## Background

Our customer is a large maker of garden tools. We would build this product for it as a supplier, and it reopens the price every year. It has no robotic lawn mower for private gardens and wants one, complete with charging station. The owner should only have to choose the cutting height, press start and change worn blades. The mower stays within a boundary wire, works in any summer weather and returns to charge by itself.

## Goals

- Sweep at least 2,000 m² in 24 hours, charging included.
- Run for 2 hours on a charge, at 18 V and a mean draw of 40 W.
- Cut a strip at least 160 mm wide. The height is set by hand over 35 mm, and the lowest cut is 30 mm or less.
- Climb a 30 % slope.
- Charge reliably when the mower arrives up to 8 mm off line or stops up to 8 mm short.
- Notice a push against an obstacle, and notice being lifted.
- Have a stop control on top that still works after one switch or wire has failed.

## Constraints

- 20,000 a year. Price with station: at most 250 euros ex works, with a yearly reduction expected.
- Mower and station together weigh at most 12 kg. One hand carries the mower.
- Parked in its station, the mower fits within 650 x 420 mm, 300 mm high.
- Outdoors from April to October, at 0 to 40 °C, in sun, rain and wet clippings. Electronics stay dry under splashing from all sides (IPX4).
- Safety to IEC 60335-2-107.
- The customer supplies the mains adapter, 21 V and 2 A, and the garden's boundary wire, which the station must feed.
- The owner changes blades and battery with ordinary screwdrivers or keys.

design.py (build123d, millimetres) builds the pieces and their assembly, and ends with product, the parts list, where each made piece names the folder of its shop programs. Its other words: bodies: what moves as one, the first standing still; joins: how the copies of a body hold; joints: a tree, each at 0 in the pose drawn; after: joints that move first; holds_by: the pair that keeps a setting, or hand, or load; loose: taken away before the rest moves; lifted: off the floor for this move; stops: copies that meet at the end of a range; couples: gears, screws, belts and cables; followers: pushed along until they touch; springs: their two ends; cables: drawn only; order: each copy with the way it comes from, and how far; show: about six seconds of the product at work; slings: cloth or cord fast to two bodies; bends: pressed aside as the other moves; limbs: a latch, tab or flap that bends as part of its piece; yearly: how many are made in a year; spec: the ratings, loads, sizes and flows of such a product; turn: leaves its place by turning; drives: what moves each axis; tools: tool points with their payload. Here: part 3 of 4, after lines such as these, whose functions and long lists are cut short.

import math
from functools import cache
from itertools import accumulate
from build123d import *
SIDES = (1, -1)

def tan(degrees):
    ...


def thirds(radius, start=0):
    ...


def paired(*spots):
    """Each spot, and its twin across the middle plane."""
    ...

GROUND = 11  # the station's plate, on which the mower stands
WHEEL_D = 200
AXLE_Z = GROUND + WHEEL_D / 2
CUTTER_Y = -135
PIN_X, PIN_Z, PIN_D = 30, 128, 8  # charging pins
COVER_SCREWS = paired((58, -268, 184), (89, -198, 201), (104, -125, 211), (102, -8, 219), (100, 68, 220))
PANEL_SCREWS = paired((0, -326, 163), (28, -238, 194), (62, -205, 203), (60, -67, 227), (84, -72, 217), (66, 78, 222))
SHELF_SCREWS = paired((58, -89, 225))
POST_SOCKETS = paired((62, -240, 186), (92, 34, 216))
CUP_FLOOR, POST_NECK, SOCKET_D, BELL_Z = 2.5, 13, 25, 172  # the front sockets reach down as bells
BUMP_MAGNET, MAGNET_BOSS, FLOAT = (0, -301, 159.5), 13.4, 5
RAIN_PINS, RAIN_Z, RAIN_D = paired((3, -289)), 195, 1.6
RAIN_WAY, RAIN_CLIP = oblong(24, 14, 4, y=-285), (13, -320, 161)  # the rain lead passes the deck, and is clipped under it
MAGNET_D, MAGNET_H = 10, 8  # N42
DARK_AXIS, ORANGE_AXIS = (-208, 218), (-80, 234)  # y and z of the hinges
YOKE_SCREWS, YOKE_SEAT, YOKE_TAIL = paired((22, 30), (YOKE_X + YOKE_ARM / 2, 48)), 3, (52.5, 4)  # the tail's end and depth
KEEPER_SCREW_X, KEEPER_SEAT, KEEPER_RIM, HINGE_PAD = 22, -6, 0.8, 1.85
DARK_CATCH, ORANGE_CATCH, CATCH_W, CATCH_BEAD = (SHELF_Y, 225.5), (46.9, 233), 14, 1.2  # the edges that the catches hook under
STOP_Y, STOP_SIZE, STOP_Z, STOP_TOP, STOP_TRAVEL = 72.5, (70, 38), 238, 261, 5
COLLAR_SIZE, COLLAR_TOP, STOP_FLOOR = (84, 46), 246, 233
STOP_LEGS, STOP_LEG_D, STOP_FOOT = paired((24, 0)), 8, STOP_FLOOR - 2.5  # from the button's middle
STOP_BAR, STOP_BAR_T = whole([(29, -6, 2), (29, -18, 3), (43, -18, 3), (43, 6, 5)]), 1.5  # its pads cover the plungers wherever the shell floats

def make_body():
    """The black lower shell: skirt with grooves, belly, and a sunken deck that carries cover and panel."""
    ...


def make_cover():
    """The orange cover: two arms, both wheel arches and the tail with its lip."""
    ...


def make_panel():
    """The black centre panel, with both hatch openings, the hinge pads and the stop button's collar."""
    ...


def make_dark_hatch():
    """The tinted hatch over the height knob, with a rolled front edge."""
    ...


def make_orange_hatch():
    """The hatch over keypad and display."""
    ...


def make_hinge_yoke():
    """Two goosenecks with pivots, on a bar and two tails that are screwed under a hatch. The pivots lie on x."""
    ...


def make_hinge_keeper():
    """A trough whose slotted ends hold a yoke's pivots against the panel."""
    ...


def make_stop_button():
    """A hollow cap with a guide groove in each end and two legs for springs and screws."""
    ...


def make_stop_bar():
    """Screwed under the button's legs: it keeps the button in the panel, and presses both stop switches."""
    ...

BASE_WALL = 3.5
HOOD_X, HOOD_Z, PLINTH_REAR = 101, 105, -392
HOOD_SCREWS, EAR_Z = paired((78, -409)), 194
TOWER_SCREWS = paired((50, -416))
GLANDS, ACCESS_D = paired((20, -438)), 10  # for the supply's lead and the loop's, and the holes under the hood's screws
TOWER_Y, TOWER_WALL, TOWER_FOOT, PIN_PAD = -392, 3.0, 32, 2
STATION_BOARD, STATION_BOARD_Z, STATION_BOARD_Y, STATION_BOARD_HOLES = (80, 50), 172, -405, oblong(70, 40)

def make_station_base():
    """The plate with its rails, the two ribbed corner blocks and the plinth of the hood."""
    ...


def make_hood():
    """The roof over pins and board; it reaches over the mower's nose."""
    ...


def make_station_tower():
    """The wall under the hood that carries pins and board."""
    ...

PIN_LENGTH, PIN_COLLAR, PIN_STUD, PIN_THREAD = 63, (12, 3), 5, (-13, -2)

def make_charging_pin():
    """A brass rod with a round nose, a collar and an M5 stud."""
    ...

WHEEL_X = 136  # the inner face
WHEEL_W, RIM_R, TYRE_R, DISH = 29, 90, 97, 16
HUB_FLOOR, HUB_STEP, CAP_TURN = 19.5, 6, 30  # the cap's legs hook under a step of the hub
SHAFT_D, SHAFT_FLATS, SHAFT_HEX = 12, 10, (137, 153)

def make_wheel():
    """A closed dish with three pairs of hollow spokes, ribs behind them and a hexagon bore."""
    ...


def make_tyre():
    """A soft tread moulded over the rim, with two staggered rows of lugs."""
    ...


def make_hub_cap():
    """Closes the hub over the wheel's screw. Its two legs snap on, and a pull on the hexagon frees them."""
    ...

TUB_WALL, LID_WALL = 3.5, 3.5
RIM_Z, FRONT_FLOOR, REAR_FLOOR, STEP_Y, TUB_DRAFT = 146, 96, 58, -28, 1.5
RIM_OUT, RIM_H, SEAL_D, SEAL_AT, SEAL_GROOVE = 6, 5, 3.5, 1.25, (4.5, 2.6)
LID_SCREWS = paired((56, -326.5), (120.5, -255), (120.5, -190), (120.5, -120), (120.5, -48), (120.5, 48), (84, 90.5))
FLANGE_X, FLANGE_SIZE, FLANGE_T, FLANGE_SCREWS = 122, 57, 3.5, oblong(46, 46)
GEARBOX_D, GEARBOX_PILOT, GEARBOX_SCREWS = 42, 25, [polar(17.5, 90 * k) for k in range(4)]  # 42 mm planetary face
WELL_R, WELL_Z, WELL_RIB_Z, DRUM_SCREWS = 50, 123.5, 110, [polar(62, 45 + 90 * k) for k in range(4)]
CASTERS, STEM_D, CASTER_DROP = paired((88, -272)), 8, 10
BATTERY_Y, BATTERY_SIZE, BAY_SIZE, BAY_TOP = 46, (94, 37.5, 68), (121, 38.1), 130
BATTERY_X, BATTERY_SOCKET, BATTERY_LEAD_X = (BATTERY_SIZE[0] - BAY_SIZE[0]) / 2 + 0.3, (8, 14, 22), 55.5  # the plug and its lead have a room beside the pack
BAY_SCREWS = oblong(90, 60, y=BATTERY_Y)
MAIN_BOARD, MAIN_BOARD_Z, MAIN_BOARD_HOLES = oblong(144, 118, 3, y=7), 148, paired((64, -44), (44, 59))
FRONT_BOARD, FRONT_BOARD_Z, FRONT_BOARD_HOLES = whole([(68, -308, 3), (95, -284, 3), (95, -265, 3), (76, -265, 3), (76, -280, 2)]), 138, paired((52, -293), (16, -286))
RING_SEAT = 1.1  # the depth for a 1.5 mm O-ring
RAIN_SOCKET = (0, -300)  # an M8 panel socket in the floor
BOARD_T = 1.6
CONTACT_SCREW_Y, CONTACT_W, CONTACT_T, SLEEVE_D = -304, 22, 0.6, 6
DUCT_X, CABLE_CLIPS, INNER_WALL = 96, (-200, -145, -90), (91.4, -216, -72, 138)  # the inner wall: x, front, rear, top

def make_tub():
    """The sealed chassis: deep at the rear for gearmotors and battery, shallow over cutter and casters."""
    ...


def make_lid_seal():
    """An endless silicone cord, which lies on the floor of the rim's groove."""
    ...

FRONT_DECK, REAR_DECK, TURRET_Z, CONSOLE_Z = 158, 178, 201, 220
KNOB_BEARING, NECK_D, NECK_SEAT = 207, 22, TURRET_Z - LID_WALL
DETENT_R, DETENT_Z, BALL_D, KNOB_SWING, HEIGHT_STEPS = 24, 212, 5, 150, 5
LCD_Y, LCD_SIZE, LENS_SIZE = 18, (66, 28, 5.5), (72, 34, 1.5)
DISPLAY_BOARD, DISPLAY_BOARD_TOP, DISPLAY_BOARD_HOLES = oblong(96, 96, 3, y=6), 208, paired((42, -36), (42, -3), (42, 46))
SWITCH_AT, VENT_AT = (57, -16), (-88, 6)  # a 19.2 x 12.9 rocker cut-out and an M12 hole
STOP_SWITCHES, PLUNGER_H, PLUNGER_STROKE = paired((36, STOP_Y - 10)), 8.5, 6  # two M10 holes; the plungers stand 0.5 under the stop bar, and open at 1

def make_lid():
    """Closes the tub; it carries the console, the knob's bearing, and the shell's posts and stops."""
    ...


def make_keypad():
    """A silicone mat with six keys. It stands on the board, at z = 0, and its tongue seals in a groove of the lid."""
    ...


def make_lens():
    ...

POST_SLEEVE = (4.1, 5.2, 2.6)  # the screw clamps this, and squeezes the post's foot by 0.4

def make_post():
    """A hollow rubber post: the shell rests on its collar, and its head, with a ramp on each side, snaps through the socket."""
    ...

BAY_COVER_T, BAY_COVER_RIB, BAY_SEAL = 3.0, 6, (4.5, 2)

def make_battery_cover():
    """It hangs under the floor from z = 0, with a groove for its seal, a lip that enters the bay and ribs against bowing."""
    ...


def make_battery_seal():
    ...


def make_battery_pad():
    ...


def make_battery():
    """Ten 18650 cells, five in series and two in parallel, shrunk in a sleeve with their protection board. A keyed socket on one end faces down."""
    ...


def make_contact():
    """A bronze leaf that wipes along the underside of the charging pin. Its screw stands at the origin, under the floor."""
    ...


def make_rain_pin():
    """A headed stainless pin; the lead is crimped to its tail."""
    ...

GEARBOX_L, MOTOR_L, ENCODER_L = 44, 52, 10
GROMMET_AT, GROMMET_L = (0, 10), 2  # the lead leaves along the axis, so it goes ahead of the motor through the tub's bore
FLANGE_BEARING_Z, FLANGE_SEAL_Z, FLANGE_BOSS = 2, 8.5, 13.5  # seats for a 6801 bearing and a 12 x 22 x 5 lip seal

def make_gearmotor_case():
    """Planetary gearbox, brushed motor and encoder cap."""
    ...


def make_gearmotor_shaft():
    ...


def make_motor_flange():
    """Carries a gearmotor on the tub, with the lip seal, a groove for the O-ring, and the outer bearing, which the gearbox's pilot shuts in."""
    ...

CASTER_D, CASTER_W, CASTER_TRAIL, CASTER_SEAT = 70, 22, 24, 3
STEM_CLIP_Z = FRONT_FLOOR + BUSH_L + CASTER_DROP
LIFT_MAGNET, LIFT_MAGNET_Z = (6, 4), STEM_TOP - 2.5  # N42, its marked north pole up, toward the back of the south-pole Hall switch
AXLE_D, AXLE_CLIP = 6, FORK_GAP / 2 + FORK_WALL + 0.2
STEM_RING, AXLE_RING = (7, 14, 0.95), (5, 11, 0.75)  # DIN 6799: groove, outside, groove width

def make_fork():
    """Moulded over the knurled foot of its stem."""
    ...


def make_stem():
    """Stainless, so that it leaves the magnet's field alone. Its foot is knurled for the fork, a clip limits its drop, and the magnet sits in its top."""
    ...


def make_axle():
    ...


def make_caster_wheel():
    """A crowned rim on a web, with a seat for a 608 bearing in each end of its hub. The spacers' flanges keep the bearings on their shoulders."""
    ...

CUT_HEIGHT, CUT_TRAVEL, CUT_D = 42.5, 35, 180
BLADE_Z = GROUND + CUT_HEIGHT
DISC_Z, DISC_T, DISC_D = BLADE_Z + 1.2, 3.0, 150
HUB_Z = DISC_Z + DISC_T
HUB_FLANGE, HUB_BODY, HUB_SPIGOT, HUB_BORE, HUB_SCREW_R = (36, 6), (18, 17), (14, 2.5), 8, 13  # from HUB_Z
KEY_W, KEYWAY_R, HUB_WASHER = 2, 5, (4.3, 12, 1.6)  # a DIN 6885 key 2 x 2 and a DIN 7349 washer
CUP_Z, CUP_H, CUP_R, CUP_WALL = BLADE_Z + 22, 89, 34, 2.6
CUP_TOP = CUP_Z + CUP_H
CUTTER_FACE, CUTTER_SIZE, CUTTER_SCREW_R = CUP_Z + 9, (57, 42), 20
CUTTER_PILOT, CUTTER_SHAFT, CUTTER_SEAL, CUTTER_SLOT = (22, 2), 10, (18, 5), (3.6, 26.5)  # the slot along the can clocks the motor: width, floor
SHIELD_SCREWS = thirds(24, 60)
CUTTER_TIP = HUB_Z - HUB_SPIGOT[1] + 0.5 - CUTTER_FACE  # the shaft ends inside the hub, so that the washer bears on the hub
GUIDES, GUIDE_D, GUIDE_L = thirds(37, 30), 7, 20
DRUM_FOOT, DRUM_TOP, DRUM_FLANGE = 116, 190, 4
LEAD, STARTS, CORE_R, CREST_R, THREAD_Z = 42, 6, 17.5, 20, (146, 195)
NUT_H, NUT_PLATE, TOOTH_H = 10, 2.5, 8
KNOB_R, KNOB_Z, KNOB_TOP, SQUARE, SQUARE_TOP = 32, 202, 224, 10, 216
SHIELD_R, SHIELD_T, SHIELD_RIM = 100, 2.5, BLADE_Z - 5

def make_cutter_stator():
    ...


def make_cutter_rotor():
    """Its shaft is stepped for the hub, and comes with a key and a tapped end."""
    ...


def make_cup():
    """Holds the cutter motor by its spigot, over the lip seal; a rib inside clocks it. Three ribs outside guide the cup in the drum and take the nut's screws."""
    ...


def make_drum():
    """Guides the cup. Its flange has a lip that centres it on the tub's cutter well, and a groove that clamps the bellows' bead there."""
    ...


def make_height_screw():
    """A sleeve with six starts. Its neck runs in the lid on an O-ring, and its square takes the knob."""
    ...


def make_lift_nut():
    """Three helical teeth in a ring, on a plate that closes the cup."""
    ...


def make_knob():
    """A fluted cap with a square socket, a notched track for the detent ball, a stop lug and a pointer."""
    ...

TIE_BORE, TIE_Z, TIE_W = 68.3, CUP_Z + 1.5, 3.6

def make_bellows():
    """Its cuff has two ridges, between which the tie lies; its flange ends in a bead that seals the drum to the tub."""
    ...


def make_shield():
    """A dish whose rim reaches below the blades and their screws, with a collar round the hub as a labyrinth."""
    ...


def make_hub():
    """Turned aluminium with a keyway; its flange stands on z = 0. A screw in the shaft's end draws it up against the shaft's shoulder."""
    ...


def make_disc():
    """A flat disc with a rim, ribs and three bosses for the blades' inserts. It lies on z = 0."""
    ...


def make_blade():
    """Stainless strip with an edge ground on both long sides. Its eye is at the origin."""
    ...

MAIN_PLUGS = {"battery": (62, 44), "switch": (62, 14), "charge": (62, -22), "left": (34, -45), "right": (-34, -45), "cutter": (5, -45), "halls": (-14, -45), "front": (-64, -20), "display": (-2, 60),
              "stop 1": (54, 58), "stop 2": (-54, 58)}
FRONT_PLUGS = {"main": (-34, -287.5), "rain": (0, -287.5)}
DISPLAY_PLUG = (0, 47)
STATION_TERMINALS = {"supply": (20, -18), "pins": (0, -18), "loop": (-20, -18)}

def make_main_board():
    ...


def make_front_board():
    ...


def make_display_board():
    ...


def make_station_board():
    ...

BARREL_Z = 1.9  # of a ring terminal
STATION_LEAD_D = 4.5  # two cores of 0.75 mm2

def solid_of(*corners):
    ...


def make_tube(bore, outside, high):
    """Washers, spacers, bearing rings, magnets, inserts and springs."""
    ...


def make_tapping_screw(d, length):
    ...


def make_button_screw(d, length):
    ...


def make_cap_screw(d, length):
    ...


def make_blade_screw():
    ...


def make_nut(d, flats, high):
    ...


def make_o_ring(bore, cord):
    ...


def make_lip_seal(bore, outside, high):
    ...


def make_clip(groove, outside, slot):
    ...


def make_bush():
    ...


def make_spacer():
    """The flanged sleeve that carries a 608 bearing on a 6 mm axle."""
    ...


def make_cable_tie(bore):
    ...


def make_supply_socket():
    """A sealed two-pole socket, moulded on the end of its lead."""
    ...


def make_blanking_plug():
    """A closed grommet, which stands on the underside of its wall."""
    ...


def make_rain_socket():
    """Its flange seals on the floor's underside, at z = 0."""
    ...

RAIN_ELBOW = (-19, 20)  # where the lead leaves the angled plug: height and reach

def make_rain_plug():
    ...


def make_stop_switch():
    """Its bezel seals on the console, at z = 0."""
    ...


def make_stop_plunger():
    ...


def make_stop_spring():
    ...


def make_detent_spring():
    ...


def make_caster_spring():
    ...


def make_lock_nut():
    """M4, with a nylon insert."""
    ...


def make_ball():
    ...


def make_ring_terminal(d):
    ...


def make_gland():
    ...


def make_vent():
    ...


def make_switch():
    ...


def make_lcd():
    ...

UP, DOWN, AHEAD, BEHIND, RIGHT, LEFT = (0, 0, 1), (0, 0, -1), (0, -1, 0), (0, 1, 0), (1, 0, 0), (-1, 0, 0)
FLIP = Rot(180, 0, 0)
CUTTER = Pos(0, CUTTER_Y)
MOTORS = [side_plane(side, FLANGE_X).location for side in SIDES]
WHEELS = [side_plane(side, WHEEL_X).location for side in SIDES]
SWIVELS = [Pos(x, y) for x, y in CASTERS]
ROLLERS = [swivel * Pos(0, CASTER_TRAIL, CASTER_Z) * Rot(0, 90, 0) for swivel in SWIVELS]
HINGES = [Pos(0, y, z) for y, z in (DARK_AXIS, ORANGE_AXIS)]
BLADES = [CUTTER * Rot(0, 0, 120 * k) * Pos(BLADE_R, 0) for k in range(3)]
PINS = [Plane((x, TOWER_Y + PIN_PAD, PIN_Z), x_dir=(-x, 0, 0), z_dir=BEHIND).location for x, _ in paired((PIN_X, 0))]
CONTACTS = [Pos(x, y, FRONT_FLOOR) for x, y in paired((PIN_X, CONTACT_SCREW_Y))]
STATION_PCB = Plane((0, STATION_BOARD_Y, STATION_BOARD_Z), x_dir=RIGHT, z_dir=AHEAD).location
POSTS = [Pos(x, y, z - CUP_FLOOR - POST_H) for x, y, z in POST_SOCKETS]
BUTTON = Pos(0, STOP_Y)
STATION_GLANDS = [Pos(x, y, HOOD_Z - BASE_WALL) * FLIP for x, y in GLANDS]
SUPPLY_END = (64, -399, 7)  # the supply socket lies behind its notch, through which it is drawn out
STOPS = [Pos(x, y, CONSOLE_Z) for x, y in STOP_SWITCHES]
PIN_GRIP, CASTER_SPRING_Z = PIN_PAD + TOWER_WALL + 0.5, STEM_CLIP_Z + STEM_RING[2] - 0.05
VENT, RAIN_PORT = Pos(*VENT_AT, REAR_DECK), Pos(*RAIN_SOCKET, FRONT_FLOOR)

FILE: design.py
BATTERY_Z = BAY_TOP - BATTERY_SIZE[2]
DISPLAY_BOARD_Z = DISPLAY_BOARD_TOP - BOARD_T


def rise(z):
    return Pos(0, 0, z)


if __name__ == "__main__":
    screw, short_screw, small_screw = make_tapping_screw(3.9, 13), make_tapping_screw(3.9, 9.5), make_tapping_screw(2.9, 9.5)
    m4x8, m4x12, m4x16, m5x12, cap_screw = make_button_screw(4, 8), make_button_screw(4, 12), make_button_screw(4, 16), make_button_screw(5, 12), make_cap_screw(4, 10)
    m4_nut, m5_nut, m12_nut = make_lock_nut(), make_nut(5, 8, 4.7), make_nut(12, 18, 6)
    m4_terminal, m5_terminal, gland, blanking_plug = make_ring_terminal(4), make_ring_terminal(5), make_gland(), make_blanking_plug()
    charging_pin, contact, rain_pin, post, yoke, keeper = make_charging_pin(), make_contact(), make_rain_pin(), make_post(), make_hinge_yoke(), make_hinge_keeper()
    case, shaft, flange, wheel, tyre, hub_cap = make_gearmotor_case(), make_gearmotor_shaft(), make_motor_flange(), make_wheel(), make_tyre(), make_hub_cap()
    inner_6801, outer_6801, inner_608, outer_608 = make_tube(12, 14.9, 5), make_tube(15.1, 21, 5), make_tube(8, 12.5, 7), make_tube(12.7, 22, 7)
    shaft_seal, flange_ring, wheel_washer = make_lip_seal(12, 22, 5), make_o_ring(45, 2), make_tube(5.3, 10, 1)
    stop_switch, stop_plunger, switch_nut = make_stop_switch(), make_stop_plunger(), make_nut(10, 14, 2.5)
    fork, stem, axle, caster_wheel, bush, spacer, stem_clip, axle_clip = make_fork(), make_stem(), make_axle(), make_caster_wheel(), make_bush(), make_spacer(), make_clip(*STEM_RING), make_clip(*AXLE_RING)
    blade, blade_screw, insert = make_blade(), make_blade_screw(), solid_of((2, -6), (2.5, -6), (2.5, 0), (2, 0))
    stop_spring, caster_spring, lift_magnet, wave_washer = make_stop_spring(), make_caster_spring(), make_tube(0, *LIFT_MAGNET), make_tube(5.3, 11, 0.5)
    post_sleeve, contact_sleeve, contact_ring = make_tube(*POST_SLEEVE), make_tube(4.2, SLEEVE_D, TUB_WALL), make_o_ring(SLEEVE_D, 1.5)
    both_ends = [roller * end for roller in ROLLERS for end in (Rot(0, 0, 0), FLIP)]

    assembly = Compound(children=[
        Location() * make_station_base(),  # Station base-1
        Location() * make_hood(),  # Hood-1
        *[Pos(x, y, EAR_Z - TOWER_WALL) * FLIP * screw for x, y in HOOD_SCREWS],  # Hood screw
        Location() * make_station_tower(),  # Station tower-1
        *[Pos(x, y, HOOD_Z + TOWER_WALL) * screw for x, y in TOWER_SCREWS],  # Tower screw
        *[pin * charging_pin for pin in PINS],  # Charging pin
        *[pin * rise(-PIN_GRIP) * wave_washer for pin in PINS],  # Pin washer
        *[pin * rise(-PIN_GRIP) * FLIP * m5_terminal for pin in PINS],  # Pin terminal
        *[pin * rise(-PIN_GRIP - 0.8) * FLIP * m5_nut for pin in PINS],  # Pin nut
        STATION_PCB * make_station_board(),  # Station board-1
        *[STATION_PCB * Pos(x, y, BOARD_T) * small_screw for x, y, _ in STATION_BOARD_HOLES],  # Station board screw
        *[spot * gland for spot in STATION_GLANDS],  # Gland
        *[spot * rise(-BASE_WALL) * FLIP * m12_nut for spot in STATION_GLANDS],  # Gland nut
        Pos(*SUPPLY_END) * Rot(0, 90, 0) * make_supply_socket(),  # Supply socket-1
        *[Pos(x, y, HOOD_Z - BASE_WALL) * blanking_plug for x, y in HOOD_SCREWS],  # Blanking plug

        Location() * make_tub(),  # Tub-1
        rise(RIM_Z - SEAL_GROOVE[1] + SEAL_D / 2) * make_lid_seal(),  # Lid seal-1
        Location() * make_lid(),  # Lid-1
        *[Pos(x, y, RIM_Z + LID_WALL) * screw for x, y in LID_SCREWS],  # Lid screw
        rise(MAIN_BOARD_Z) * make_main_board(),  # Main board-1
        *[Pos(x, y, MAIN_BOARD_Z + BOARD_T) * small_screw for x, y in MAIN_BOARD_HOLES],  # Main board screw
        rise(FRONT_BOARD_Z) * make_front_board(),  # Front board-1
        *[Pos(x, y, FRONT_BOARD_Z + BOARD_T) * small_screw for x, y in FRONT_BOARD_HOLES],  # Front board screw
        rise(DISPLAY_BOARD_Z) * make_display_board(),  # Display board-1
        *[Pos(x, y, DISPLAY_BOARD_Z) * FLIP * small_screw for x, y in DISPLAY_BOARD_HOLES],  # Display board screw
        Pos(0, LCD_Y, DISPLAY_BOARD_TOP) * make_lcd(),  # Display-1
        rise(DISPLAY_BOARD_TOP) * make_keypad(),  # Keypad-1
        Pos(0, LCD_Y, CONSOLE_Z - LENS_SIZE[2]) * make_lens(),  # Lens-1
        Pos(*SWITCH_AT, CONSOLE_Z) * Rot(0, 0, 90) * make_switch(),  # Main switch-1
        *[spot * stop_switch for spot in STOPS],  # Stop switch
        *[spot * stop_plunger for spot in STOPS],  # Stop plunger
        *[spot * rise(-LID_WALL) * FLIP * switch_nut for spot in STOPS],  # Switch nut
        VENT * make_vent(),  # Vent-1
        VENT * rise(-LID_WALL) * FLIP * m12_nut,  # Lock nut-1
        RAIN_PORT * make_rain_socket(),  # Rain socket-1
        RAIN_PORT * rise(TUB_WALL) * make_nut(8, 13, 4),  # Socket nut-1
        RAIN_PORT * make_rain_plug(),  # Rain plug-1
        Pos(BATTERY_X, BATTERY_Y, BATTERY_Z) * make_battery(),  # Battery-1
        Pos(BATTERY_X, BATTERY_Y, REAR_FLOOR) * make_battery_pad(),  # Battery pad-1
        Pos(0, BATTERY_Y, REAR_FLOOR - 0.75) * make_battery_seal(),  # Battery seal-1
        Pos(0, BATTERY_Y, REAR_FLOOR) * make_battery_cover(),  # Battery cover-1
        *[Pos(x, y, REAR_FLOOR - BAY_COVER_T) * FLIP * screw for x, y, _ in BAY_SCREWS],  # Battery screw
        *[spot * contact for spot in CONTACTS],  # Contact
        *[spot * contact_sleeve for spot in CONTACTS],  # Contact sleeve
        *[spot * rise(RING_SEAT / 2) * contact_ring for spot in CONTACTS],  # Contact O-ring
        *[spot * rise(-CONTACT_T) * FLIP * m4x12 for spot in CONTACTS],  # Contact screw
        *[spot * rise(TUB_WALL) * Rot(0, 0, 90) * m4_terminal for spot in CONTACTS],  # Contact terminal
        *[spot * rise(TUB_WALL + 0.8) * m4_nut for spot in CONTACTS],  # Contact nut

        *[motor * case for motor in MOTORS],  # Gearmotor
        *[motor * shaft for motor in MOTORS],  # Gearmotor shaft
        *[motor * flange for motor in MOTORS],  # Motor flange
        *[motor * rise(0.75) * flange_ring for motor in MOTORS],  # Flange O-ring
        *[motor * rise(FLANGE_BEARING_Z) * outer_6801 for motor in MOTORS],  # Shaft bearing outer
        *[motor * rise(FLANGE_BEARING_Z) * inner_6801 for motor in MOTORS],  # Shaft bearing inner
        *[motor * rise(FLANGE_SEAL_Z) * shaft_seal for motor in MOTORS],  # Shaft seal
        *[motor * Pos(u, v, FLANGE_T) * cap_screw for motor in MOTORS for u, v in GEARBOX_SCREWS],  # Gearbox screw
        *[motor * Pos(u, v, FLANGE_T) * screw for motor in MOTORS for u, v, _ in FLANGE_SCREWS],  # Flange screw
        *[place * wheel for place in WHEELS],  # Wheel
        *[place * tyre for place in WHEELS],  # Tyre
        *[place * rise(HUB_FLOOR) * wheel_washer for place in WHEELS],  # Wheel washer
        *[place * rise(HUB_FLOOR + 1) * m5x12 for place in WHEELS],  # Wheel screw
        *[place * rise(HUB_FLOOR) * Rot(0, 0, CAP_TURN) * hub_cap for place in WHEELS],  # Hub cap

        *[swivel * rise(FRONT_FLOOR) * bush for swivel in SWIVELS],  # Caster bush
        *[swivel * fork for swivel in SWIVELS],  # Fork
        *[swivel * stem for swivel in SWIVELS],  # Stem
        *[swivel * rise(STEM_CLIP_Z) * Rot(0, 0, -90) * stem_clip for swivel in SWIVELS],  # Stem clip
        *[swivel * rise(LIFT_MAGNET_Z) * lift_magnet for swivel in SWIVELS],  # Lift magnet
        *[swivel * rise(CASTER_SPRING_Z) * caster_spring for swivel in SWIVELS],  # Caster spring
        *[roller * axle for roller in ROLLERS],  # Axle
        *[roller * rise(AXLE_CLIP) * Rot(0, 0, 180) * axle_clip for roller in ROLLERS],  # Axle clip
        *[roller * caster_wheel for roller in ROLLERS],  # Caster wheel
        *[end * rise(CASTER_SEAT) * outer_608 for end in both_ends],  # Caster bearing outer
        *[end * rise(CASTER_SEAT) * inner_608 for end in both_ends],  # Caster bearing inner
        *[end * spacer for end in both_ends],  # Bearing spacer

        CUTTER * make_drum(),  # Drum-1
        *[CUTTER * Pos(x, y, WELL_Z + DRUM_FLANGE) * screw for x, y in DRUM_SCREWS],  # Drum screw
        CUTTER * make_cup(),  # Cup-1
        CUTTER * rise(CUTTER_FACE) * make_cutter_stator(),  # Cutter motor-1
        CUTTER * rise(CUTTER_FACE) * make_cutter_rotor(),  # Cutter rotor-1
        CUTTER * rise(CUTTER_FACE - CUTTER_PILOT[1]) * FLIP * make_lip_seal(CUTTER_SHAFT, *CUTTER_SEAL),  # Cutter seal-1

        *[CUTTER * Pos(x, y, CUP_Z) * FLIP * m4x16 for x, y in thirds(CUTTER_SCREW_R)],  # Motor screw
        CUTTER * make_shield(),  # Shield-1
        *[CUTTER * Pos(x, y, CUP_Z - SHIELD_T) * FLIP * short_screw for x, y in SHIELD_SCREWS],  # Shield screw
        CUTTER * make_bellows(),  # Bellows-1
        CUTTER * rise(TIE_Z) * make_cable_tie(TIE_BORE),  # Lower tie-1
        CUTTER * make_lift_nut(),  # Lift nut-1
        *[CUTTER * Pos(x, y, CUP_TOP + NUT_PLATE) * small_screw for x, y in GUIDES],  # Nut screw
        CUTTER * make_height_screw(),  # Height screw-1
        CUTTER * rise(TURRET_Z + 1.85) * make_o_ring(18.5, 2),  # Neck O-ring-1
        CUTTER * make_knob(),  # Knob-1
        CUTTER * rise(SQUARE_TOP + 3) * screw,  # Knob screw-1
        CUTTER * Pos(0, -DETENT_R, DETENT_Z) * make_ball(),  # Detent ball-1
        CUTTER * Pos(0, -DETENT_R, TURRET_Z - 0.5) * make_detent_spring(),  # Detent spring-1
        CUTTER * rise(HUB_Z) * make_hub(),  # Hub-1
        CUTTER * rise(HUB_Z - HUB_SPIGOT[1]) * FLIP * make_tube(*HUB_WASHER),  # Hub washer-1
        CUTTER * rise(HUB_Z - HUB_SPIGOT[1] - HUB_WASHER[2]) * FLIP * m4x12,  # Hub screw-1
        CUTTER * rise(DISC_Z) * make_disc(),  # Disc-1
        *[CUTTER * Pos(x, y, DISC_Z) * FLIP * m4x8 for x, y in thirds(HUB_SCREW_R, 60)],  # Disc screw
        *[spot * rise(DISC_Z) * FLIP * insert for spot in BLADES],  # Blade insert
        *[spot * rise(BLADE_Z) * blade for spot in BLADES],  # Blade
        *[spot * rise(DISC_Z) * FLIP * blade_screw for spot in BLADES],  # Blade screw

        *[spot * post for spot in POSTS],  # Post
        *[spot * post_sleeve for spot in POSTS],  # Post sleeve
        *[spot * rise(POST_SLEEVE[2]) * screw for spot in POSTS],  # Post screw
        Location() * make_body(),  # Body-1
        Location() * make_cover(),  # Cover-1
        Location() * make_panel(),  # Panel-1
        *[Pos(x, y, z - CUP_FLOOR) * FLIP * screw for x, y, z in COVER_SCREWS],  # Cover screw
        *[Pos(x, y, z - CUP_FLOOR) * FLIP * screw for x, y, z in PANEL_SCREWS + SHELF_SCREWS],  # Panel screw
        Pos(*BUMP_MAGNET) * make_tube(0, MAGNET_D, MAGNET_H),  # Bump magnet-1
        *[Pos(x, y, RAIN_Z) * rain_pin for x, y in RAIN_PINS],  # Rain pin
        Location() * make_dark_hatch(),  # Dark hatch-1
        Location() * make_orange_hatch(),  # Orange hatch-1
        *[hinge * yoke for hinge in HINGES],  # Hinge yoke
        *[hinge * Pos(x, y, YOKE_SEAT - 2) * FLIP * small_screw for hinge in HINGES for x, y in YOKE_SCREWS],  # Yoke screw
        *[hinge * keeper for hinge in HINGES],  # Hinge keeper
        *[hinge * Pos(x, y, KEEPER_SEAT - 2) * FLIP * small_screw for hinge in HINGES for x, y in paired((KEEPER_SCREW_X, 0))],  # Keeper screw
        BUTTON * make_stop_button(),  # Stop button-1
        *[BUTTON * Pos(x, y, STOP_FLOOR) * stop_spring for x, y in STOP_LEGS],  # Stop spring
        BUTTON * rise(STOP_FOOT - STOP_BAR_T) * make_stop_bar(),  # Stop bar-1
        *[BUTTON * Pos(x, y, STOP_FOOT - STOP_BAR_T) * FLIP * screw for x, y in STOP_LEGS],  # Button screw
    ])


# ---------------------------------------------------------------- the product

BLACK, ORANGE = "#1b1b1d plastic", "#ff7a22 plastic"
HATCH_OPEN, CATCH_BEND = 90, 5.5
PIVOT_Y = POST_SOCKETS[2][1]
BUMP_SWING = round(math.degrees(FLOAT / math.hypot(POST_SOCKETS[0][0], POST_SOCKETS[0][1] - PIVOT_Y)), 2)
STAINLESS = {"material": "stainless steel 304", "finish": "stainless steel"}
UNDOCK, STRIPE, TRACK = 560, 240, 2 * WHEEL_X + WHEEL_W
STOP_SWITCH = "plunger switch M10 x 1, normally closed, spring return, IP67 with O-ring, 6 mm stroke"


def made(name, material, finish, **more):
    return {name: {"folder": name.lower().replace(" ", "_"), "material": material, "finish": finish, **more}}


def bought(part, *names, **more):
    return {name: {"bought": part, **more} for name in names}


def tapped(d, pitch, spots, start, end, male=False):
    return [{"male": male, "d": d, "pitch": pitch, "from": [x, y, start], "to": [x, y, end]} for x, y in spots]


def sealing_screw(name, head, length):
    return bought(f"sealing screw M4 x {length}, {head} head with an O-ring under it", name, grams=1.8, threads=tapped(4, 0.7, [(0, 0)], 0, -length, True), **STAINLESS)


def copies(name, count, first=1):
    return [f"{name}-{k}" for k in range(first, first + count)]


def each(k, *names):
    return [f"{name}-{k}" for name in names]


def put(names, way=None, travel=30, **more):
    return {"put": [names] if isinstance(names, str) else names, **({"from": way, "travel": travel} if way else {}), **more}


def group(name, steps, way, travel):
    """Steps that are done aside, and the move that brings the whole in."""
    return [{"group": name, "steps": steps}, put("@" + name, way, travel)]


def drive_steps(k, out):
    inward = [-v for v in out]
    return [
        *group(f"drive {k}", [
            put(f"Motor flange-{k}"),
            put(each(k, "Shaft bearing outer", "Shaft bearing inner"), inward),
            put(each(k, "Gearmotor", "Gearmotor shaft"), inward, 45),
            put(copies("Gearbox screw", 4, 4 * k - 3), out),
            put(f"Shaft seal-{k}", out),
            put(f"Flange O-ring-{k}", inward, 115),
        ], out, 115),
        put(copies("Flange screw", 4, 4 * k - 3), out),
    ]


def wheel_steps(k, out):
    return [
        *group(f"wheel {k}", [put(f"Wheel-{k}"), put(f"Tyre-{k}", out, 40)], out, 40),
        put(f"Wheel washer-{k}", out),
        put(f"Wheel screw-{k}", out),
        put(f"Hub cap-{k}", out),
    ]


def caster_steps(k):
    roller = [put(f"Caster wheel-{k}")]
    for end, way in ((2 * k - 1, RIGHT), (2 * k, LEFT)):
        roller += [put(each(end, "Caster bearing outer", "Caster bearing inner"), way), put(f"Bearing spacer-{end}", way)]
    return group(f"caster {k}", [
        put(f"Stem-{k}"),
        put(f"Fork-{k}", DOWN),
        *group(f"roller {k}", roller, DOWN, 60),
        put(f"Axle-{k}", LEFT, 45),
        put(f"Axle clip-{k}", DOWN, 15),
        put(f"Caster bush-{k}", UP, 45),
        put(f"Stem clip-{k}", BEHIND, 15),
        put(f"Lift magnet-{k}", UP),
        put(f"Caster spring-{k}", UP),
    ], DOWN, 95)


CUP_STEPS = [
    put("Cup-1"),
    put("Cutter seal-1", UP, 95),
    put(["Cutter motor-1", "Cutter rotor-1"], UP, 120),
    put(copies("Motor screw", 3), DOWN),
    put("Lift nut-1", UP),
    put(copies("Nut screw", 3), UP),
    put("Height screw-1", UP, 32, lead=LEAD, at=[0, CUTTER_Y, 0]),
    put("Neck O-ring-1", UP),
]
CUTTER_STEPS = [
    put("Drum-1"),
    *group("cup", CUP_STEPS, UP, 145),
    put("Bellows-1", DOWN, 75),
    put("Lower tie-1", in_place="tied"),
]
LID_STEPS = [
    put("Lid-1"),
    put("Lens-1", UP),
    put(["Main switch-1", "Vent-1"], UP),
    *(put(each(k, "Stop switch", "Stop plunger"), UP) for k in (1, 2)),
    put(["Lock nut-1", *copies("Switch nut", 2)], DOWN),
    put("Keypad-1", DOWN, 85),
    *group("display", [put("Display board-1"), put("Display-1", UP)], DOWN, 80),
    put(copies("Display board screw", 6), DOWN),
]
PANEL_STEPS = [
    put("Panel-1"),
    put(copies("Rain pin", 2), UP),
    put(copies("Hinge yoke", 2), DOWN, 50),
    put(copies("Hinge keeper", 2), DOWN, 50),
    put(copies("Keeper screw", 4), DOWN),
    put("Dark hatch-1", UP),
    put("Orange hatch-1", UP),
    put(copies("Yoke screw", 8), DOWN),
    put(copies("Stop spring", 2), UP),
    put("Stop button-1", UP, 40),
    put("Stop bar-1", DOWN),
    put(copies("Button screw", 2), DOWN),
]
SHELL_STEPS = [
    put("Body-1"),
    put("Bump magnet-1", DOWN),
    put("Cover-1", UP, 150),
    put(copies("Cover screw", len(COVER_SCREWS)), DOWN),
    *group("panel", PANEL_STEPS, UP, 110),
    put(copies("Panel screw", len(PANEL_SCREWS + SHELF_SCREWS)), DOWN),
]
DISC_STEPS = [put("Disc-1"), put(copies("Blade insert", 3), DOWN), put(copies("Blade", 3), DOWN), put(copies("Blade screw", 3), DOWN)]
MOWER_STEPS = [
    put("Tub-1"),
    *group("cutter", CUTTER_STEPS, UP, 100),
    put(copies("Drum screw", 4), UP),
    *drive_steps(1, RIGHT),
    *drive_steps(2, LEFT),
    *caster_steps(1),
    *caster_steps(2),
    put(copies("Contact sleeve", 2), DOWN),
    put(copies("Contact O-ring", 2), DOWN),
    put(copies("Contact", 2), DOWN, 50),
    put(copies("Contact screw", 2), DOWN),
    put(copies("Contact terminal", 2), UP),
    put(copies("Contact nut", 2), UP),
    put("Rain socket-1", DOWN),
    put("Socket nut-1", UP),
    put(["Main board-1", "Front board-1"], UP),
    put(copies("Main board screw", 4) + copies("Front board screw", 4), UP),
    put("Lid seal-1", UP),
    *group("lid", LID_STEPS, UP, 80),
    put(copies("Lid screw", len(LID_SCREWS)), UP),
    put("Detent spring-1", UP),
    put("Detent ball-1", UP),
    put("Knob-1", UP),
    put("Knob screw-1", UP),
    put(copies("Post", 4), UP),
    put(copies("Post sleeve", 4), UP, 40),
    put(copies("Post screw", 4), UP, 40),
    *group("shell", SHELL_STEPS, UP, 170),
    put("Rain plug-1", DOWN),
    *wheel_steps(1, RIGHT),
    *wheel_steps(2, LEFT),
    put("Shield-1", DOWN),
    put(copies("Shield screw", 3), DOWN),
    put("Hub-1", DOWN),
    put("Hub washer-1", DOWN),
    put("Hub screw-1", DOWN),
    *group("disc", DISC_STEPS, DOWN, 30),
    put(copies("Disc screw", 3), DOWN),
    *group("battery", [put("Battery-1"), put("Battery pad-1", DOWN)], DOWN, 85),
    *group("battery cover", [put("Battery cover-1"), put("Battery seal-1", UP)], DOWN, 30),
    put(copies("Battery screw", 4), DOWN),
]
TOWER_STEPS = [
    put("Station tower-1"),
    put(copies("Charging pin", 2), BEHIND),
    put(copies("Pin washer", 2), AHEAD),
    put(copies("Pin terminal", 2), AHEAD),
    put(copies("Pin nut", 2), AHEAD),
    put("Station board-1", AHEAD),
    put(copies("Station board screw", 4), AHEAD),
]
STATION_STEPS = [
    put("Station base-1"),
    put(copies("Gland", 2), DOWN),
    put(copies("Gland nut", 2), UP),
    put("Supply socket-1", DOWN),
    *group("tower", TOWER_STEPS, UP, 30),
    put(copies("Tower screw", 2), UP),
    put("Hood-1", UP, 110),
    put(copies("Hood screw", 2), DOWN),
    put(copies("Blanking plug", 2), DOWN),
]

CHASSIS = [
    *each(1, "Tub", "Lid seal", "Lid", "Main board", "Front board", "Display board", "Display", "Keypad", "Lens", "Main switch", "Vent", "Lock nut", "Battery", "Battery pad", "Battery seal", "Battery cover"),
    *each(1, "Drum", "Detent spring", "Rain socket", "Socket nut", "Rain plug"),
    *(copy for k in (1, 2) for copy in each(k, "Stop switch", "Switch nut", "Contact", "Contact sleeve", "Contact O-ring", "Contact screw", "Contact terminal", "Contact nut", "Caster bush", "Caster spring")),
    *(copy for k in (1, 2) for copy in each(k, "Gearmotor", "Motor flange", "Flange O-ring", "Shaft bearing outer", "Shaft seal")),
    *(copy for k in (1, 2, 3, 4) for copy in each(k, "Main board screw", "Front board screw", "Battery screw", "Drum screw", "Post", "Post sleeve", "Post screw")),
    *copies("Lid screw", len(LID_SCREWS)), *copies("Display board screw", 6), *copies("Gearbox screw", 8), *copies("Flange screw", 8),
]
SHELL = [*each(1, "Body", "Cover", "Panel", "Bump magnet"), *copies("Stop spring", 2), *copies("Cover screw", len(COVER_SCREWS)), *copies("Panel screw", len(PANEL_SCREWS + SHELF_SCREWS)),
         *copies("Rain pin", 2), *copies("Hinge keeper", 2), *copies("Keeper screw", 4)]
HANDS = ((1, "left", 1), (2, "right", -1))  # as the mower drives, toward -y


def hinge(name, on, moves, at, axis, **more):
    return {"name": name, "type": "hinge", "on": on, "moves": moves, "at": list(at), "axis": axis, **more}


def slide(name, on, moves, at, axis, span, **more):
    return {"name": name, "type": "slide", "on": on, "moves": moves, "at": list(at), "axis": axis, "range": span, **more}


def catch(name, hatch, edge, root):
    y, z = edge
    return {"name": name, "of": hatch, "box": [[-CATCH_W / 2 - 0.5, y - 3, z - 6], [CATCH_W / 2 + 0.5, y + 2, root]], "at": [0, y - 1, root], "axis": LEFT, "range": [0, CATCH_BEND]}


def driven(back, turn, ahead):
    """The joints' values after the mower has backed out, turned on the spot and driven on."""
    run = ahead - back
    moves = {"travel.slide": back + ahead, "travel.turn": turn}
    for k, hand, side in HANDS:
        moves[f"{hand} drive"] = round((math.degrees(run) - side * turn * TRACK / 2) / (WHEEL_D / 2))
        moves[f"{hand} roll"] = round((math.degrees(run) + turn * math.hypot(*CASTERS[k - 1])) / (CASTER_D / 2))
    return moves


def trailing(angle):
    return {f"{hand} swivel.turn": angle for _, hand, _ in HANDS}


CABLE_BEND, VH_PITCH, NV_PITCH = 3.6, 3.96, 5  # the bend's radius in diameters; JST VH and JST NV
BOW_Y, DUCT_ENDS = -76, (-230, -68)
PLUG_Z, TERMINAL_Z = FRONT_BOARD_Z + BOARD_T + 2, FRONT_FLOOR + TUB_WALL + BARREL_Z


def lead(d, finish, *runs):
    """A cable along corners, which it rounds. Each run is a body and the corners that it holds."""
    bodies, spots = zip(*((body, Vector(corner)) for body, *corners in runs for corner in corners))
    ways = [(b - a).normalized() for a, b in zip(spots, spots[1:])]
    through = [(bodies[0], spots[0], ways[0])]
    for body, spot, before, after in zip(bodies[1:], spots[1:], ways, ways[1:]):
        leg = CABLE_BEND * d * tan(before.get_angle(after) / 2)
        through += [(body, spot - before * leg, before), (body, spot + after * leg, after)]
    through.append((bodies[-1], spots[-1], ways[-1]))
    return {"d": d, "finish": finish + " rubber", "through": [[body, [round(v, 1) for v in spot], [round(v, 3) for v in way]] for body, spot, way in through]}


def into(plug, start, high=171, shift=0.0):
    """Over from start (x, y) at that height, and down into a plug of the main board."""
    x, y = MAIN_PLUGS[plug]
    return [(*start, high), (x, y + shift, high), (x, y + shift, MAIN_BOARD_Z + BOARD_T)]


def up_into(terminal, shift):
    """From below into one pole of a terminal on the station's board."""
    x, z = STATION_TERMINALS[terminal]
    return [(x + shift, STATION_BOARD_Y - 3, STATION_BOARD_Z + z - 14), (x + shift, STATION_BOARD_Y - 3, STATION_BOARD_Z + z)]


def cutter_lead(d, finish, x, plug):
    """Up inside the cup, out through its notch and the drum's slot, and in a free bow to the board."""
    y, out = CUTTER_Y + 25.5, CUP_TOP - 4.5
    return lead(d, finish, ("cup", (x, y, CUTTER_FACE + CUTTER_SIZE[1]), (x, y, out), (x, y + 28, out)), ("chassis", *into(plug, (MAIN_PLUGS[plug][0], BOW_Y), 192)))


def battery_lead(d, finish, pole):
    """From the pack's socket in a U beside it, where it is plugged once the pack is in; then through the bay's roof and round the board's edge."""
    (nose, _, mouth), y, shift = BATTERY_SOCKET, BATTERY_Y + VH_PITCH * pole, VH_PITCH * pole
    x, low, high, edge = BATTERY_X + (BATTERY_SIZE[0] + nose) / 2, REAR_FLOOR + 7, BAY_TOP + 10, (MAIN_PLUGS["battery"][0] + 22, MAIN_PLUGS["battery"][1] + shift)
    return lead(d, finish, ("chassis", (x, y, BATTERY_Z + mouth), (x, y, low), (BATTERY_LEAD_X, y, low), (BATTERY_LEAD_X, y, high), (*edge, high), *into("battery", edge, shift=shift)))


def switch_lead(pole):
    """In a loop, so that the lid can be lifted and unplugged."""
    tab, turn, shift = (SWITCH_AT[0], SWITCH_AT[1] + 2.5 * pole), 18 + 2.5 * pole, -VH_PITCH / 2 * pole
    return lead(2.4, "red", ("chassis", (*tab, CONSOLE_Z - 17), (*tab, 186), (turn, tab[1], 186), *into("switch", (turn, MAIN_PLUGS["switch"][1] + shift), 186, shift)))


def display_lead():
    """In a loop under the console, for the same reason."""
    x, y = DISPLAY_PLUG
    return lead(3.5, "grey", ("chassis", (x, y, DISPLAY_BOARD_Z), (x, y, 188), (-28, y, 188), (-28, 8, 181), *into("display", (MAIN_PLUGS["display"][0], 8), 174)))


def stop_lead(k):
    """Each stop switch has two cores and a plug of its own, with a loop under the console."""
    x, y = STOP_SWITCHES[k - 1]
    return lead(3, "red", ("chassis", (x, y, CONSOLE_Z - 18), (x, y, 189), (x, 28, 189), *into(f"stop {k}", (x, 28), 166)))


def wheel_lead(hand, side):
    """From the end of the encoder's cap up between the motors, and round the front edge of the main board."""
    cap, y, edge = side * (FLANGE_X - GEARBOX_L - MOTOR_L - ENCODER_L - GROMMET_L), -side * GROMMET_AT[1], (MAIN_PLUGS[hand][0], BOW_Y)
    return lead(4, "grey", ("chassis", (cap, y, AXLE_Z), (-side, y, AXLE_Z), (-side, y, 141), (*edge, 141), *into(hand, edge)))


def charge_lead(finish, side, z):
    """From a nose contact along the left duct."""
    x, edge = PIN_X * side, (DUCT_X - 8, MAIN_PLUGS["charge"][1] - NV_PITCH / 2 * side)
    return lead(2.2, finish, ("chassis", (x, CONTACT_SCREW_Y + 12, TERMINAL_Z), (x, -274 + 2 * side, TERMINAL_Z), (x + 14, -256, z), *((DUCT_X, y, z) for y in DUCT_ENDS),
                              (*edge, RIM_Z + 4 * side), *into("charge", edge, shift=-NV_PITCH / 2 * side)))


def front_lead():
    """From the front board along the right duct."""
    (x, y), edge = FRONT_PLUGS["main"], (-DUCT_X, MAIN_PLUGS["front"][1])
    return lead(4, "grey", ("chassis", (x, y, PLUG_Z), (x, -262, PLUG_Z), *((-DUCT_X, end, 110) for end in DUCT_ENDS), (*edge, MAIN_BOARD_Z), *into("front", edge)))


def rain_leads(x, y):
    """One pole: from its pin through the clip and down inside the nose to the plug, and from the socket up to the front board."""
    (clip_x, clip_y, clip_z), (_, port), (elbow, reach), u = RAIN_CLIP, RAIN_SOCKET, RAIN_ELBOW, x / 3
    level, low, front, plug = clip_z + 3 + u, FRONT_FLOOR + elbow + u, clip_y - 14 - u, FRONT_PLUGS["rain"][1]
    outside = lead(1.4, "blue", ("shell", (x, y, RAIN_Z - 8), (x, y, level + 4), (clip_x, y, level), (clip_x, front, level)), ("chassis", (clip_x, front, low + 14), (0, front, low), (0, port - reach, low)))
    inside = lead(1.4, "blue", ("chassis", (u, port, FRONT_FLOOR + 12), (u, port, 120), (u, plug + 22, 120), (u, plug + 22, PLUG_Z), (u, plug, PLUG_Z)))
    return [outside, inside]


def pin_lead(finish, side):
    behind = (TOWER_Y + PIN_PAD - PIN_GRIP - BARREL_Z, PIN_Z)
    return lead(1.8, finish, ("station", ((PIN_X - 13) * side, *behind), (6 * side, *behind), *up_into("pins", 2.5 * side)))


def station_lead(terminal, gland, *ground):
    """From a terminal of the station's board down through its gland, and along the ground to a notch."""
    (x, z), y = STATION_TERMINALS[terminal], STATION_BOARD_Y - 5
    return lead(STATION_LEAD_D, "black", ("station", (x, y, STATION_BOARD_Z + z), (x, y, 136), (*gland, 124), (*gland, ground[0][2]), *ground))


CABLES = [
    battery_lead(2.4, "red", -1), battery_lead(2.4, "black", 0), battery_lead(1.4, "yellow", 1),
    *(switch_lead(pole) for pole in SIDES), stop_lead(1), stop_lead(2),
    *(wheel_lead(hand, side) for _, hand, side in HANDS),
    cutter_lead(4, "black", 1.8, "cutter"), cutter_lead(3, "grey", -2, "halls"),
    display_lead(), front_lead(), charge_lead("red", 1, 113), charge_lead("black", -1, 109),
    *(wire for x, y in RAIN_PINS for wire in rain_leads(x, y)),
    pin_lead("red", 1), pin_lead("black", -1),
    station_lead("supply", GLANDS[0], (44, *SUPPLY_END[1:]), SUPPLY_END), station_lead("loop", GLANDS[1], (-70, -452, 7.5), (-80, -455, 3.5)),
]

product = {
    "name": "Robotic lawn mower with charging station",
    "yearly": 20000,
    "pieces": {
        **made("Station base", "PP", BLACK), **made("Hood", "ASA", BLACK), **made("Station tower", "ASA", BLACK),
        **made("Charging pin", "brass C260", "nickel", threads=tapped(PIN_STUD, 0.8, [(0, 0)], *PIN_THREAD, True)),
        **made("Body", "ASA", BLACK), **made("Cover", "ASA", ORANGE), **made("Panel", "ASA", BLACK),
        **made("Dark hatch", "PC", "#242426 plastic"), **made("Orange hatch", "ASA", ORANGE), **made("Stop button", "ASA", "#f52a45 plastic"),
        **made("Hinge yoke", "PA6-GF30", BLACK), **made("Hinge keeper", "acetal (POM)", BLACK), **made("Stop bar", "stainless steel 304", "stainless steel"),
        **made("Stop spring", "stainless steel 304", "stainless steel"), **made("Detent spring", "stainless steel 304", "stainless steel"), **made("Caster spring", "stainless steel 304", "stainless steel"),
        **made("Rain pin", "stainless steel 304", "stainless steel"), **made("Post", "rubber EPDM", "black rubber"),
        **made("Tub", "PP-GF30", "dark grey plastic"), **made("Lid", "PC-ABS", "dark grey plastic"), **made("Lid seal", "silicone", "white rubber"),
        **made("Keypad", "silicone", "grey rubber"), **made("Lens", "PC", "clear"),
        **made("Battery cover", "PP-GF30", "dark grey plastic"), **made("Battery seal", "silicone", "white rubber"), **made("Battery pad", "foam", "black foam"),
        **made("Contact", "phosphor bronze", "nickel", flexible=True),
        **made("Motor flange", "PA6-GF30", BLACK), **made("Wheel", "PP-GF30", BLACK), **made("Tyre", "TPE", "black rubber"), **made("Hub cap", "PP", BLACK),
        **made("Fork", "PA6-GF30", BLACK), **made("Caster wheel", "PA6", BLACK),
        **made("Stem", "stainless steel 304", "stainless steel"), **made("Axle", "cold-heading steel C10C", "zinc steel"),
        **made("Drum", "PP-GF30", BLACK), **made("Cup", "PA6-GF30", BLACK), **made("Lift nut", "PA6-GF30", BLACK), **made("Height screw", "acetal (POM)", "white plastic"),
        **made("Knob", "ASA", ORANGE), **made("Bellows", "rubber EPDM", "black rubber"), **made("Shield", "PP-GF30", BLACK),
        **made("Hub", "aluminium 6061-T6", "aluminium"), **made("Disc", "PA6-GF30", BLACK), **made("Blade", "stainless steel 420", "stainless steel"),
        **made("Main board", "FR4", "green"), **made("Front board", "FR4", "green"), **made("Display board", "FR4", "green"), **made("Station board", "FR4", "green"),

        **bought("DC gear motor 42 mm 18 V 15 W 150:1 with Hall encoder", "Gearmotor", material="steel", finish="zinc steel", grams=640, threads=tapped(4, 0.7, GEARBOX_SCREWS, 0, -9)),
        **bought("DC gear motor 42 mm 18 V 15 W 150:1 with Hall encoder", "Gearmotor shaft", material="steel", finish="steel", grams=60,
                 threads=tapped(5, 0.8, [(0, 0)], SHAFT_HEX[1] - FLANGE_X, SHAFT_HEX[1] - FLANGE_X - 13)),
        **bought("brushless motor 57 mm 18 V 50 W 2900 rpm with Hall sensors and thermistor", "Cutter motor", material="steel", finish="blackened steel", grams=360,
                 threads=tapped(4, 0.7, thirds(CUTTER_SCREW_R), 0, 9)),
        **bought("brushless motor 57 mm 18 V 50 W 2900 rpm with Hall sensors and thermistor", "Cutter rotor", material="steel", finish="steel", grams=140,
                 threads=tapped(4, 0.7, [(0, 0)], CUTTER_TIP, CUTTER_TIP + 13)),
        **bought("lithium-ion battery pack 5S2P 18 V 5.2 Ah with protection board, thermistor and keyed socket", "Battery", material="PVC", finish="blue plastic", grams=600),
        **bought("LCD module 128 x 32, I2C, 3.3 V", "Display", material="glass", finish="#8a9a80 plastic", grams=18),
        **bought("rocker switch 16 A, IP65 with panel gasket, for a 19.2 x 12.9 cut-out", "Main switch", material="PA6", finish="black plastic", grams=5),
        **bought(STOP_SWITCH, "Stop switch", material="brass C360", finish="nickel", grams=8, threads=tapped(10, 1, [(0, 0)], 0, -14, True)),
        **bought(STOP_SWITCH, "Stop plunger", grams=1, **STAINLESS),
        **bought("panel nut M10 x 1, 14 across flats", "Switch nut", material="brass C360", finish="nickel", grams=2, threads=tapped(10, 1, [(0, 0)], 0, 2.5)),
        **bought("panel socket M8, keyed, IP67 with O-ring", "Rain socket", material="brass C360", finish="nickel", grams=6, threads=tapped(8, 1, [(0, 0)], 0, 9, True) + tapped(8, 1, [(0, 0)], -2, -10, True)),
        **bought("angled plug M8, keyed, IP67, with coupling nut", "Rain plug", material="PA6", finish="black plastic", grams=6, threads=tapped(8, 1, [(0, 0)], -3, -10)),
        **bought("GLAND M12", "Gland"),
        **bought("DC socket, two poles, keyed, 5 A, IP67, moulded on its lead", "Supply socket", material="PVC", finish="black plastic", grams=6),
        **bought("closed grommet for a 10 mm hole, EPDM", "Blanking plug", material="rubber EPDM", finish="black rubber", grams=0.5),
        **bought("membrane vent M12 x 1.5", "Vent", material="PA6", finish="black plastic", grams=3, threads=tapped(12, 1.5, [(0, 0)], 0, -10, True)),
        **bought("BEARING 6801", "Shaft bearing outer", "Shaft bearing inner"),
        **bought("BEARING 608-2RS", "Caster bearing outer", material="steel", finish="steel", grams=8), **bought("BEARING 608-2RS", "Caster bearing inner", material="steel", finish="steel", grams=4),
        **bought("lip seal 12 x 22 x 5 NBR", "Shaft seal", material="rubber NBR", finish="black rubber", grams=3),
        **bought("lip seal 10 x 18 x 5 NBR", "Cutter seal", material="rubber NBR", finish="black rubber", grams=2),
        **bought("ORING 45x2", "Flange O-ring"), **bought("ORING 18.5x2", "Neck O-ring"), **bought("ORING 6x1.5", "Contact O-ring"),
        **bought("spacer sleeve 4.2 x 6 x 3.5, brass", "Contact sleeve", material="brass C360", finish="nickel", grams=0.4), **bought("spacer sleeve 4.1 x 5.2 x 2.6", "Post sleeve", grams=0.2, **STAINLESS),
        **bought("flanged bush 8 x 16 x 22, oiled bronze, knurled outside", "Caster bush", material="phosphor bronze", finish="bronze", grams=27),
        **bought("flanged bearing spacer 6 x 8 for 608", "Bearing spacer", material="aluminium 6061-T6", finish="aluminium", grams=1),
        **bought("DIN6799 7", "Stem clip", **STAINLESS), **bought("DIN6799 5", "Axle clip"), **bought("BALL 5", "Detent ball"), **bought("INSERT M4x6", "Blade insert"),
        **bought("MAGNET 6x4", "Lift magnet"), **bought("MAGNET 10x8", "Bump magnet"),
        **bought("cable tie 3.6 x 300", "Lower tie", material="PA6", finish="black plastic", grams=1, flexible=True),
        **bought("ring terminal M4, tinned", "Contact terminal", material="copper", finish="tin", grams=1),
        **bought("ring terminal M5, tinned", "Pin terminal", material="copper", finish="tin", grams=1),
        **bought("mower blade shoulder screw M4 x 5.5 with nylon locking patch", "Blade screw", material="stainless steel 304", finish="stainless steel", grams=2, threads=tapped(4, 0.7, [(0, 0)], 0, -5.5, True)),
        **bought("TAPPING 3.9x13", "Hood screw", "Tower screw", "Lid screw", "Battery screw", "Flange screw", "Drum screw", "Knob screw", "Post screw", "Cover screw", "Panel screw", "Button screw"),
        **bought("TAPPING 2.9x9.5", "Station board screw", "Main board screw", "Front board screw", "Display board screw", "Nut screw", "Yoke screw", "Keeper screw"),
        **bought("TAPPING 3.9x9.5", "Shield screw"),
        **bought("ISO7380 M4x8", "Disc screw", **STAINLESS), **bought("ISO7380 M4x12", "Hub screw", **STAINLESS), **bought("ISO7380 M5x12", "Wheel screw", **STAINLESS),
        **sealing_screw("Contact screw", "button", 12), **sealing_screw("Motor screw", "button", 16), **sealing_screw("Gearbox screw", "socket", 10),
        **bought("ISO10511 M4", "Contact nut"), **bought("DIN137 M5", "Pin washer"), **bought("ISO4032 M5", "Pin nut"), **bought("ISO4035 M8x1", "Socket nut"), **bought("ISO4035 M12x1.5", "Lock nut", "Gland nut"),
        **bought("ISO7089 M5", "Wheel washer"), **bought("thick washer DIN 7349 M4", "Hub washer", grams=1.2, **STAINLESS),
    },
    "bodies": {
        "station": ["Station base-1"],
        "chassis": CHASSIS,
        "shell": SHELL,
        **{f"{hand} wheel": each(k, "Gearmotor shaft", "Shaft bearing inner", "Wheel", "Tyre", "Wheel washer", "Wheel screw", "Hub cap") for k, hand, _ in HANDS},
        **{f"{hand} caster": each(k, "Fork", "Stem", "Stem clip", "Lift magnet", "Axle", "Axle clip") + copies("Caster bearing inner", 2, 2 * k - 1) + copies("Bearing spacer", 2, 2 * k - 1) for k, hand, _ in HANDS},
        **{f"{hand} roller": [f"Caster wheel-{k}", *copies("Caster bearing outer", 2, 2 * k - 1)] for k, hand, _ in HANDS},
        "cup": [*each(1, "Cup", "Cutter motor", "Cutter seal", "Shield", "Bellows", "Lower tie", "Lift nut"), *copies("Motor screw", 3), *copies("Shield screw", 3), *copies("Nut screw", 3)],
        "knob": each(1, "Height screw", "Neck O-ring", "Knob", "Knob screw"),
        "ball": ["Detent ball-1"],
        "disc": [*each(1, "Cutter rotor", "Hub", "Hub washer", "Hub screw", "Disc"), *copies("Disc screw", 3), *copies("Blade insert", 3), *copies("Blade screw", 3)],
        **{f"blade {k}": [f"Blade-{k}"] for k in (1, 2, 3)},
        "dark hatch": ["Dark hatch-1", "Hinge yoke-1", *copies("Yoke screw", 4)],
        "orange hatch": ["Orange hatch-1", "Hinge yoke-2", *copies("Yoke screw", 4, 5)],
        "button": ["Stop button-1", "Stop bar-1", *copies("Button screw", 2)],
        **{f"plunger {k}": [f"Stop plunger-{k}"] for k in (1, 2)},
    },
    "joins": [
        ["Lens-1", "Lid-1", "glue"], ["Display-1", "Display board-1", "solder"], ["Main switch-1", "Lid-1", "snap"], ["Battery pad-1", "Battery-1", "glue"],
        ["Bump magnet-1", "Body-1", "glue"], ["Cutter seal-1", "Cup-1", "press"],
        ["Lower tie-1", "Bellows-1", "clamp"], ["Bellows-1", "Cup-1", "clamp"],
        # The lip seals' rubber rims are 0.25 oversize and the shafts k5; both are drawn at their nominal sizes
        *([f"{a}-{k}", f"{b}-{k}", how] for k in (1, 2) for a, b, how in (
            ("Tyre", "Wheel", "overmould"), ("Hub cap", "Wheel", "snap"), ("Shaft bearing outer", "Motor flange", "press"), ("Shaft bearing inner", "Gearmotor shaft", "press"),
            ("Shaft seal", "Motor flange", "press"), ("Fork", "Stem", "overmould"), ("Lift magnet", "Stem", "glue"))),
        *([f"{piece}-{k}", holder, how] for k in (1, 2) for piece, holder, how in (("Caster bush", "Tub-1", "press"), ("Blanking plug", "Station base-1", "snap"), ("Rain pin", "Panel-1", "glue"))),
        *([f"Caster bearing outer-{k}", f"Caster wheel-{(k + 1) // 2}", "press"] for k in (1, 2, 3, 4)),
        *([f"Blade insert-{k}", "Disc-1", "press"] for k in (1, 2, 3)),  # knurled and set with heat
        # Thread locker, on the screws that turn or shake; the blade screws have a nylon patch instead
        ["Hub screw-1", "Cutter rotor-1", "glue"],
        *([f"Wheel screw-{k}", f"Gearmotor shaft-{k}", "glue"] for k in (1, 2)),
        *([f"{name}-{k}", holder, "glue"] for k in (1, 2, 3) for name, holder in (("Disc screw", "Hub-1"), ("Blade screw", f"Blade insert-{k}"), ("Motor screw", "Cutter motor-1"))),
        *([f"Gearbox screw-{k}", f"Gearmotor-{(k + 3) // 4}", "glue"] for k in range(1, 9)),
    ],
    "joints": [
        # The mower drives freely on its wheels
        {"name": "travel", "type": "turn-slide", "on": "station", "moves": "chassis", "at": [0, 0, GROUND], "axis": BEHIND, "about": UP,
         "range": {"slide": [0, UNDOCK + STRIPE], "turn": [-180, 180]}, "after": {"travel.slide": UNDOCK}, "loose": True},
        *(hinge(f"{hand} drive", "chassis", f"{hand} wheel", (side * WHEEL_X, 0, AXLE_Z), RIGHT) for _, hand, side in HANDS),
        *({"name": f"{hand} swivel", "type": "turn-slide", "on": "chassis", "moves": f"{hand} caster", "at": [*CASTERS[k - 1], FRONT_FLOOR], "axis": UP,
           "range": {"slide": [-CASTER_DROP, 0], "turn": [-180, 180]}, "lifted": True, "holds_by": "load"} for k, hand, _ in HANDS),
        *(hinge(f"{hand} roll", f"{hand} caster", f"{hand} roller", ROLLERS[k - 1].position, RIGHT) for k, hand, _ in HANDS),
        hinge("height knob", "chassis", "knob", (0, CUTTER_Y, KNOB_BEARING), UP, range=[-KNOB_SWING, KNOB_SWING], holds_by=["Detent ball-1", "Knob-1"]),
        slide("height", "chassis", "cup", (0, CUTTER_Y, WELL_Z), UP, [-CUT_TRAVEL / 2, CUT_TRAVEL / 2]),
        slide("detent", "chassis", "ball", (0, CUTTER_Y - DETENT_R, DETENT_Z), UP, [-1.2, 0]),
        hinge("cutter", "cup", "disc", (0, CUTTER_Y, CUTTER_FACE), UP),
        *(hinge(f"blade swing {k + 1}", "disc", f"blade {k + 1}", (spot * rise(BLADE_Z)).position, UP) for k, spot in enumerate(BLADES)),
        # The rubber posts bend with the shell and centre it; they are listed with the chassis
        {"name": "bump", "type": "turn-slide", "on": "chassis", "moves": "shell", "at": [0, PIVOT_Y, POST_SOCKETS[2][2]], "axis": BEHIND, "about": UP,
         "range": {"slide": [-FLOAT, FLOAT], "turn": [-BUMP_SWING, BUMP_SWING]}},
        hinge("dark hinge", "shell", "dark hatch", (0, *DARK_AXIS), RIGHT, range=[0, HATCH_OPEN], after={"dark catch": CATCH_BEND}, holds_by="hand"),
        hinge("orange hinge", "shell", "orange hatch", (0, *ORANGE_AXIS), RIGHT, range=[0, HATCH_OPEN], after={"orange catch": CATCH_BEND}, holds_by="hand"),
        slide("stop", "shell", "button", (0, STOP_Y, STOP_Z), UP, [-STOP_TRAVEL, 0]),
        *(slide(f"stop switch {k}", "chassis", f"plunger {k}", (x, y, CONSOLE_Z), UP, [-PLUNGER_STROKE, 0]) for k, (x, y) in enumerate(STOP_SWITCHES, 1)),
    ],

    # The catches are ramps, which a pull of about 12 N at the hatch's edge overcomes
    "limbs": [catch("dark catch", "Dark hatch-1", DARK_CATCH, 240.2), catch("orange catch", "Orange hatch-1", ORANGE_CATCH, 248)],
    "stops": [
        *({"joint": "height knob", "at": end, "between": ["Knob-1", "Lid-1"]} for end in (-KNOB_SWING, KNOB_SWING)),
        *({"joint": "bump.slide", "at": end, "between": ["Body-1", "Lid-1"]} for end in (-FLOAT, FLOAT)),  # the same rings end its swing
        {"joint": "stop", "at": -STOP_TRAVEL, "between": ["Stop button-1", "Panel-1"]},
        {"joint": "stop", "at": 0, "between": ["Stop bar-1", "Panel-1"]},
    ],
    "couples": [
        {"follows": "height", "drive": "height knob", "ratio": -LEAD / 360, "between": ["Lift nut-1", "Height screw-1"], "starts": STARTS},
    ],
    "followers": [
        {"joint": "detent", "between": ["Detent ball-1", "Knob-1"], "toward": 1},
        *({"joint": f"stop switch {k}", "between": [f"Stop plunger-{k}", "Stop bar-1"], "toward": 1} for k in (1, 2)),
    ],
    "bends": [[f"Contact-{k}", f"Charging pin-{k}"] for k in (1, 2)],
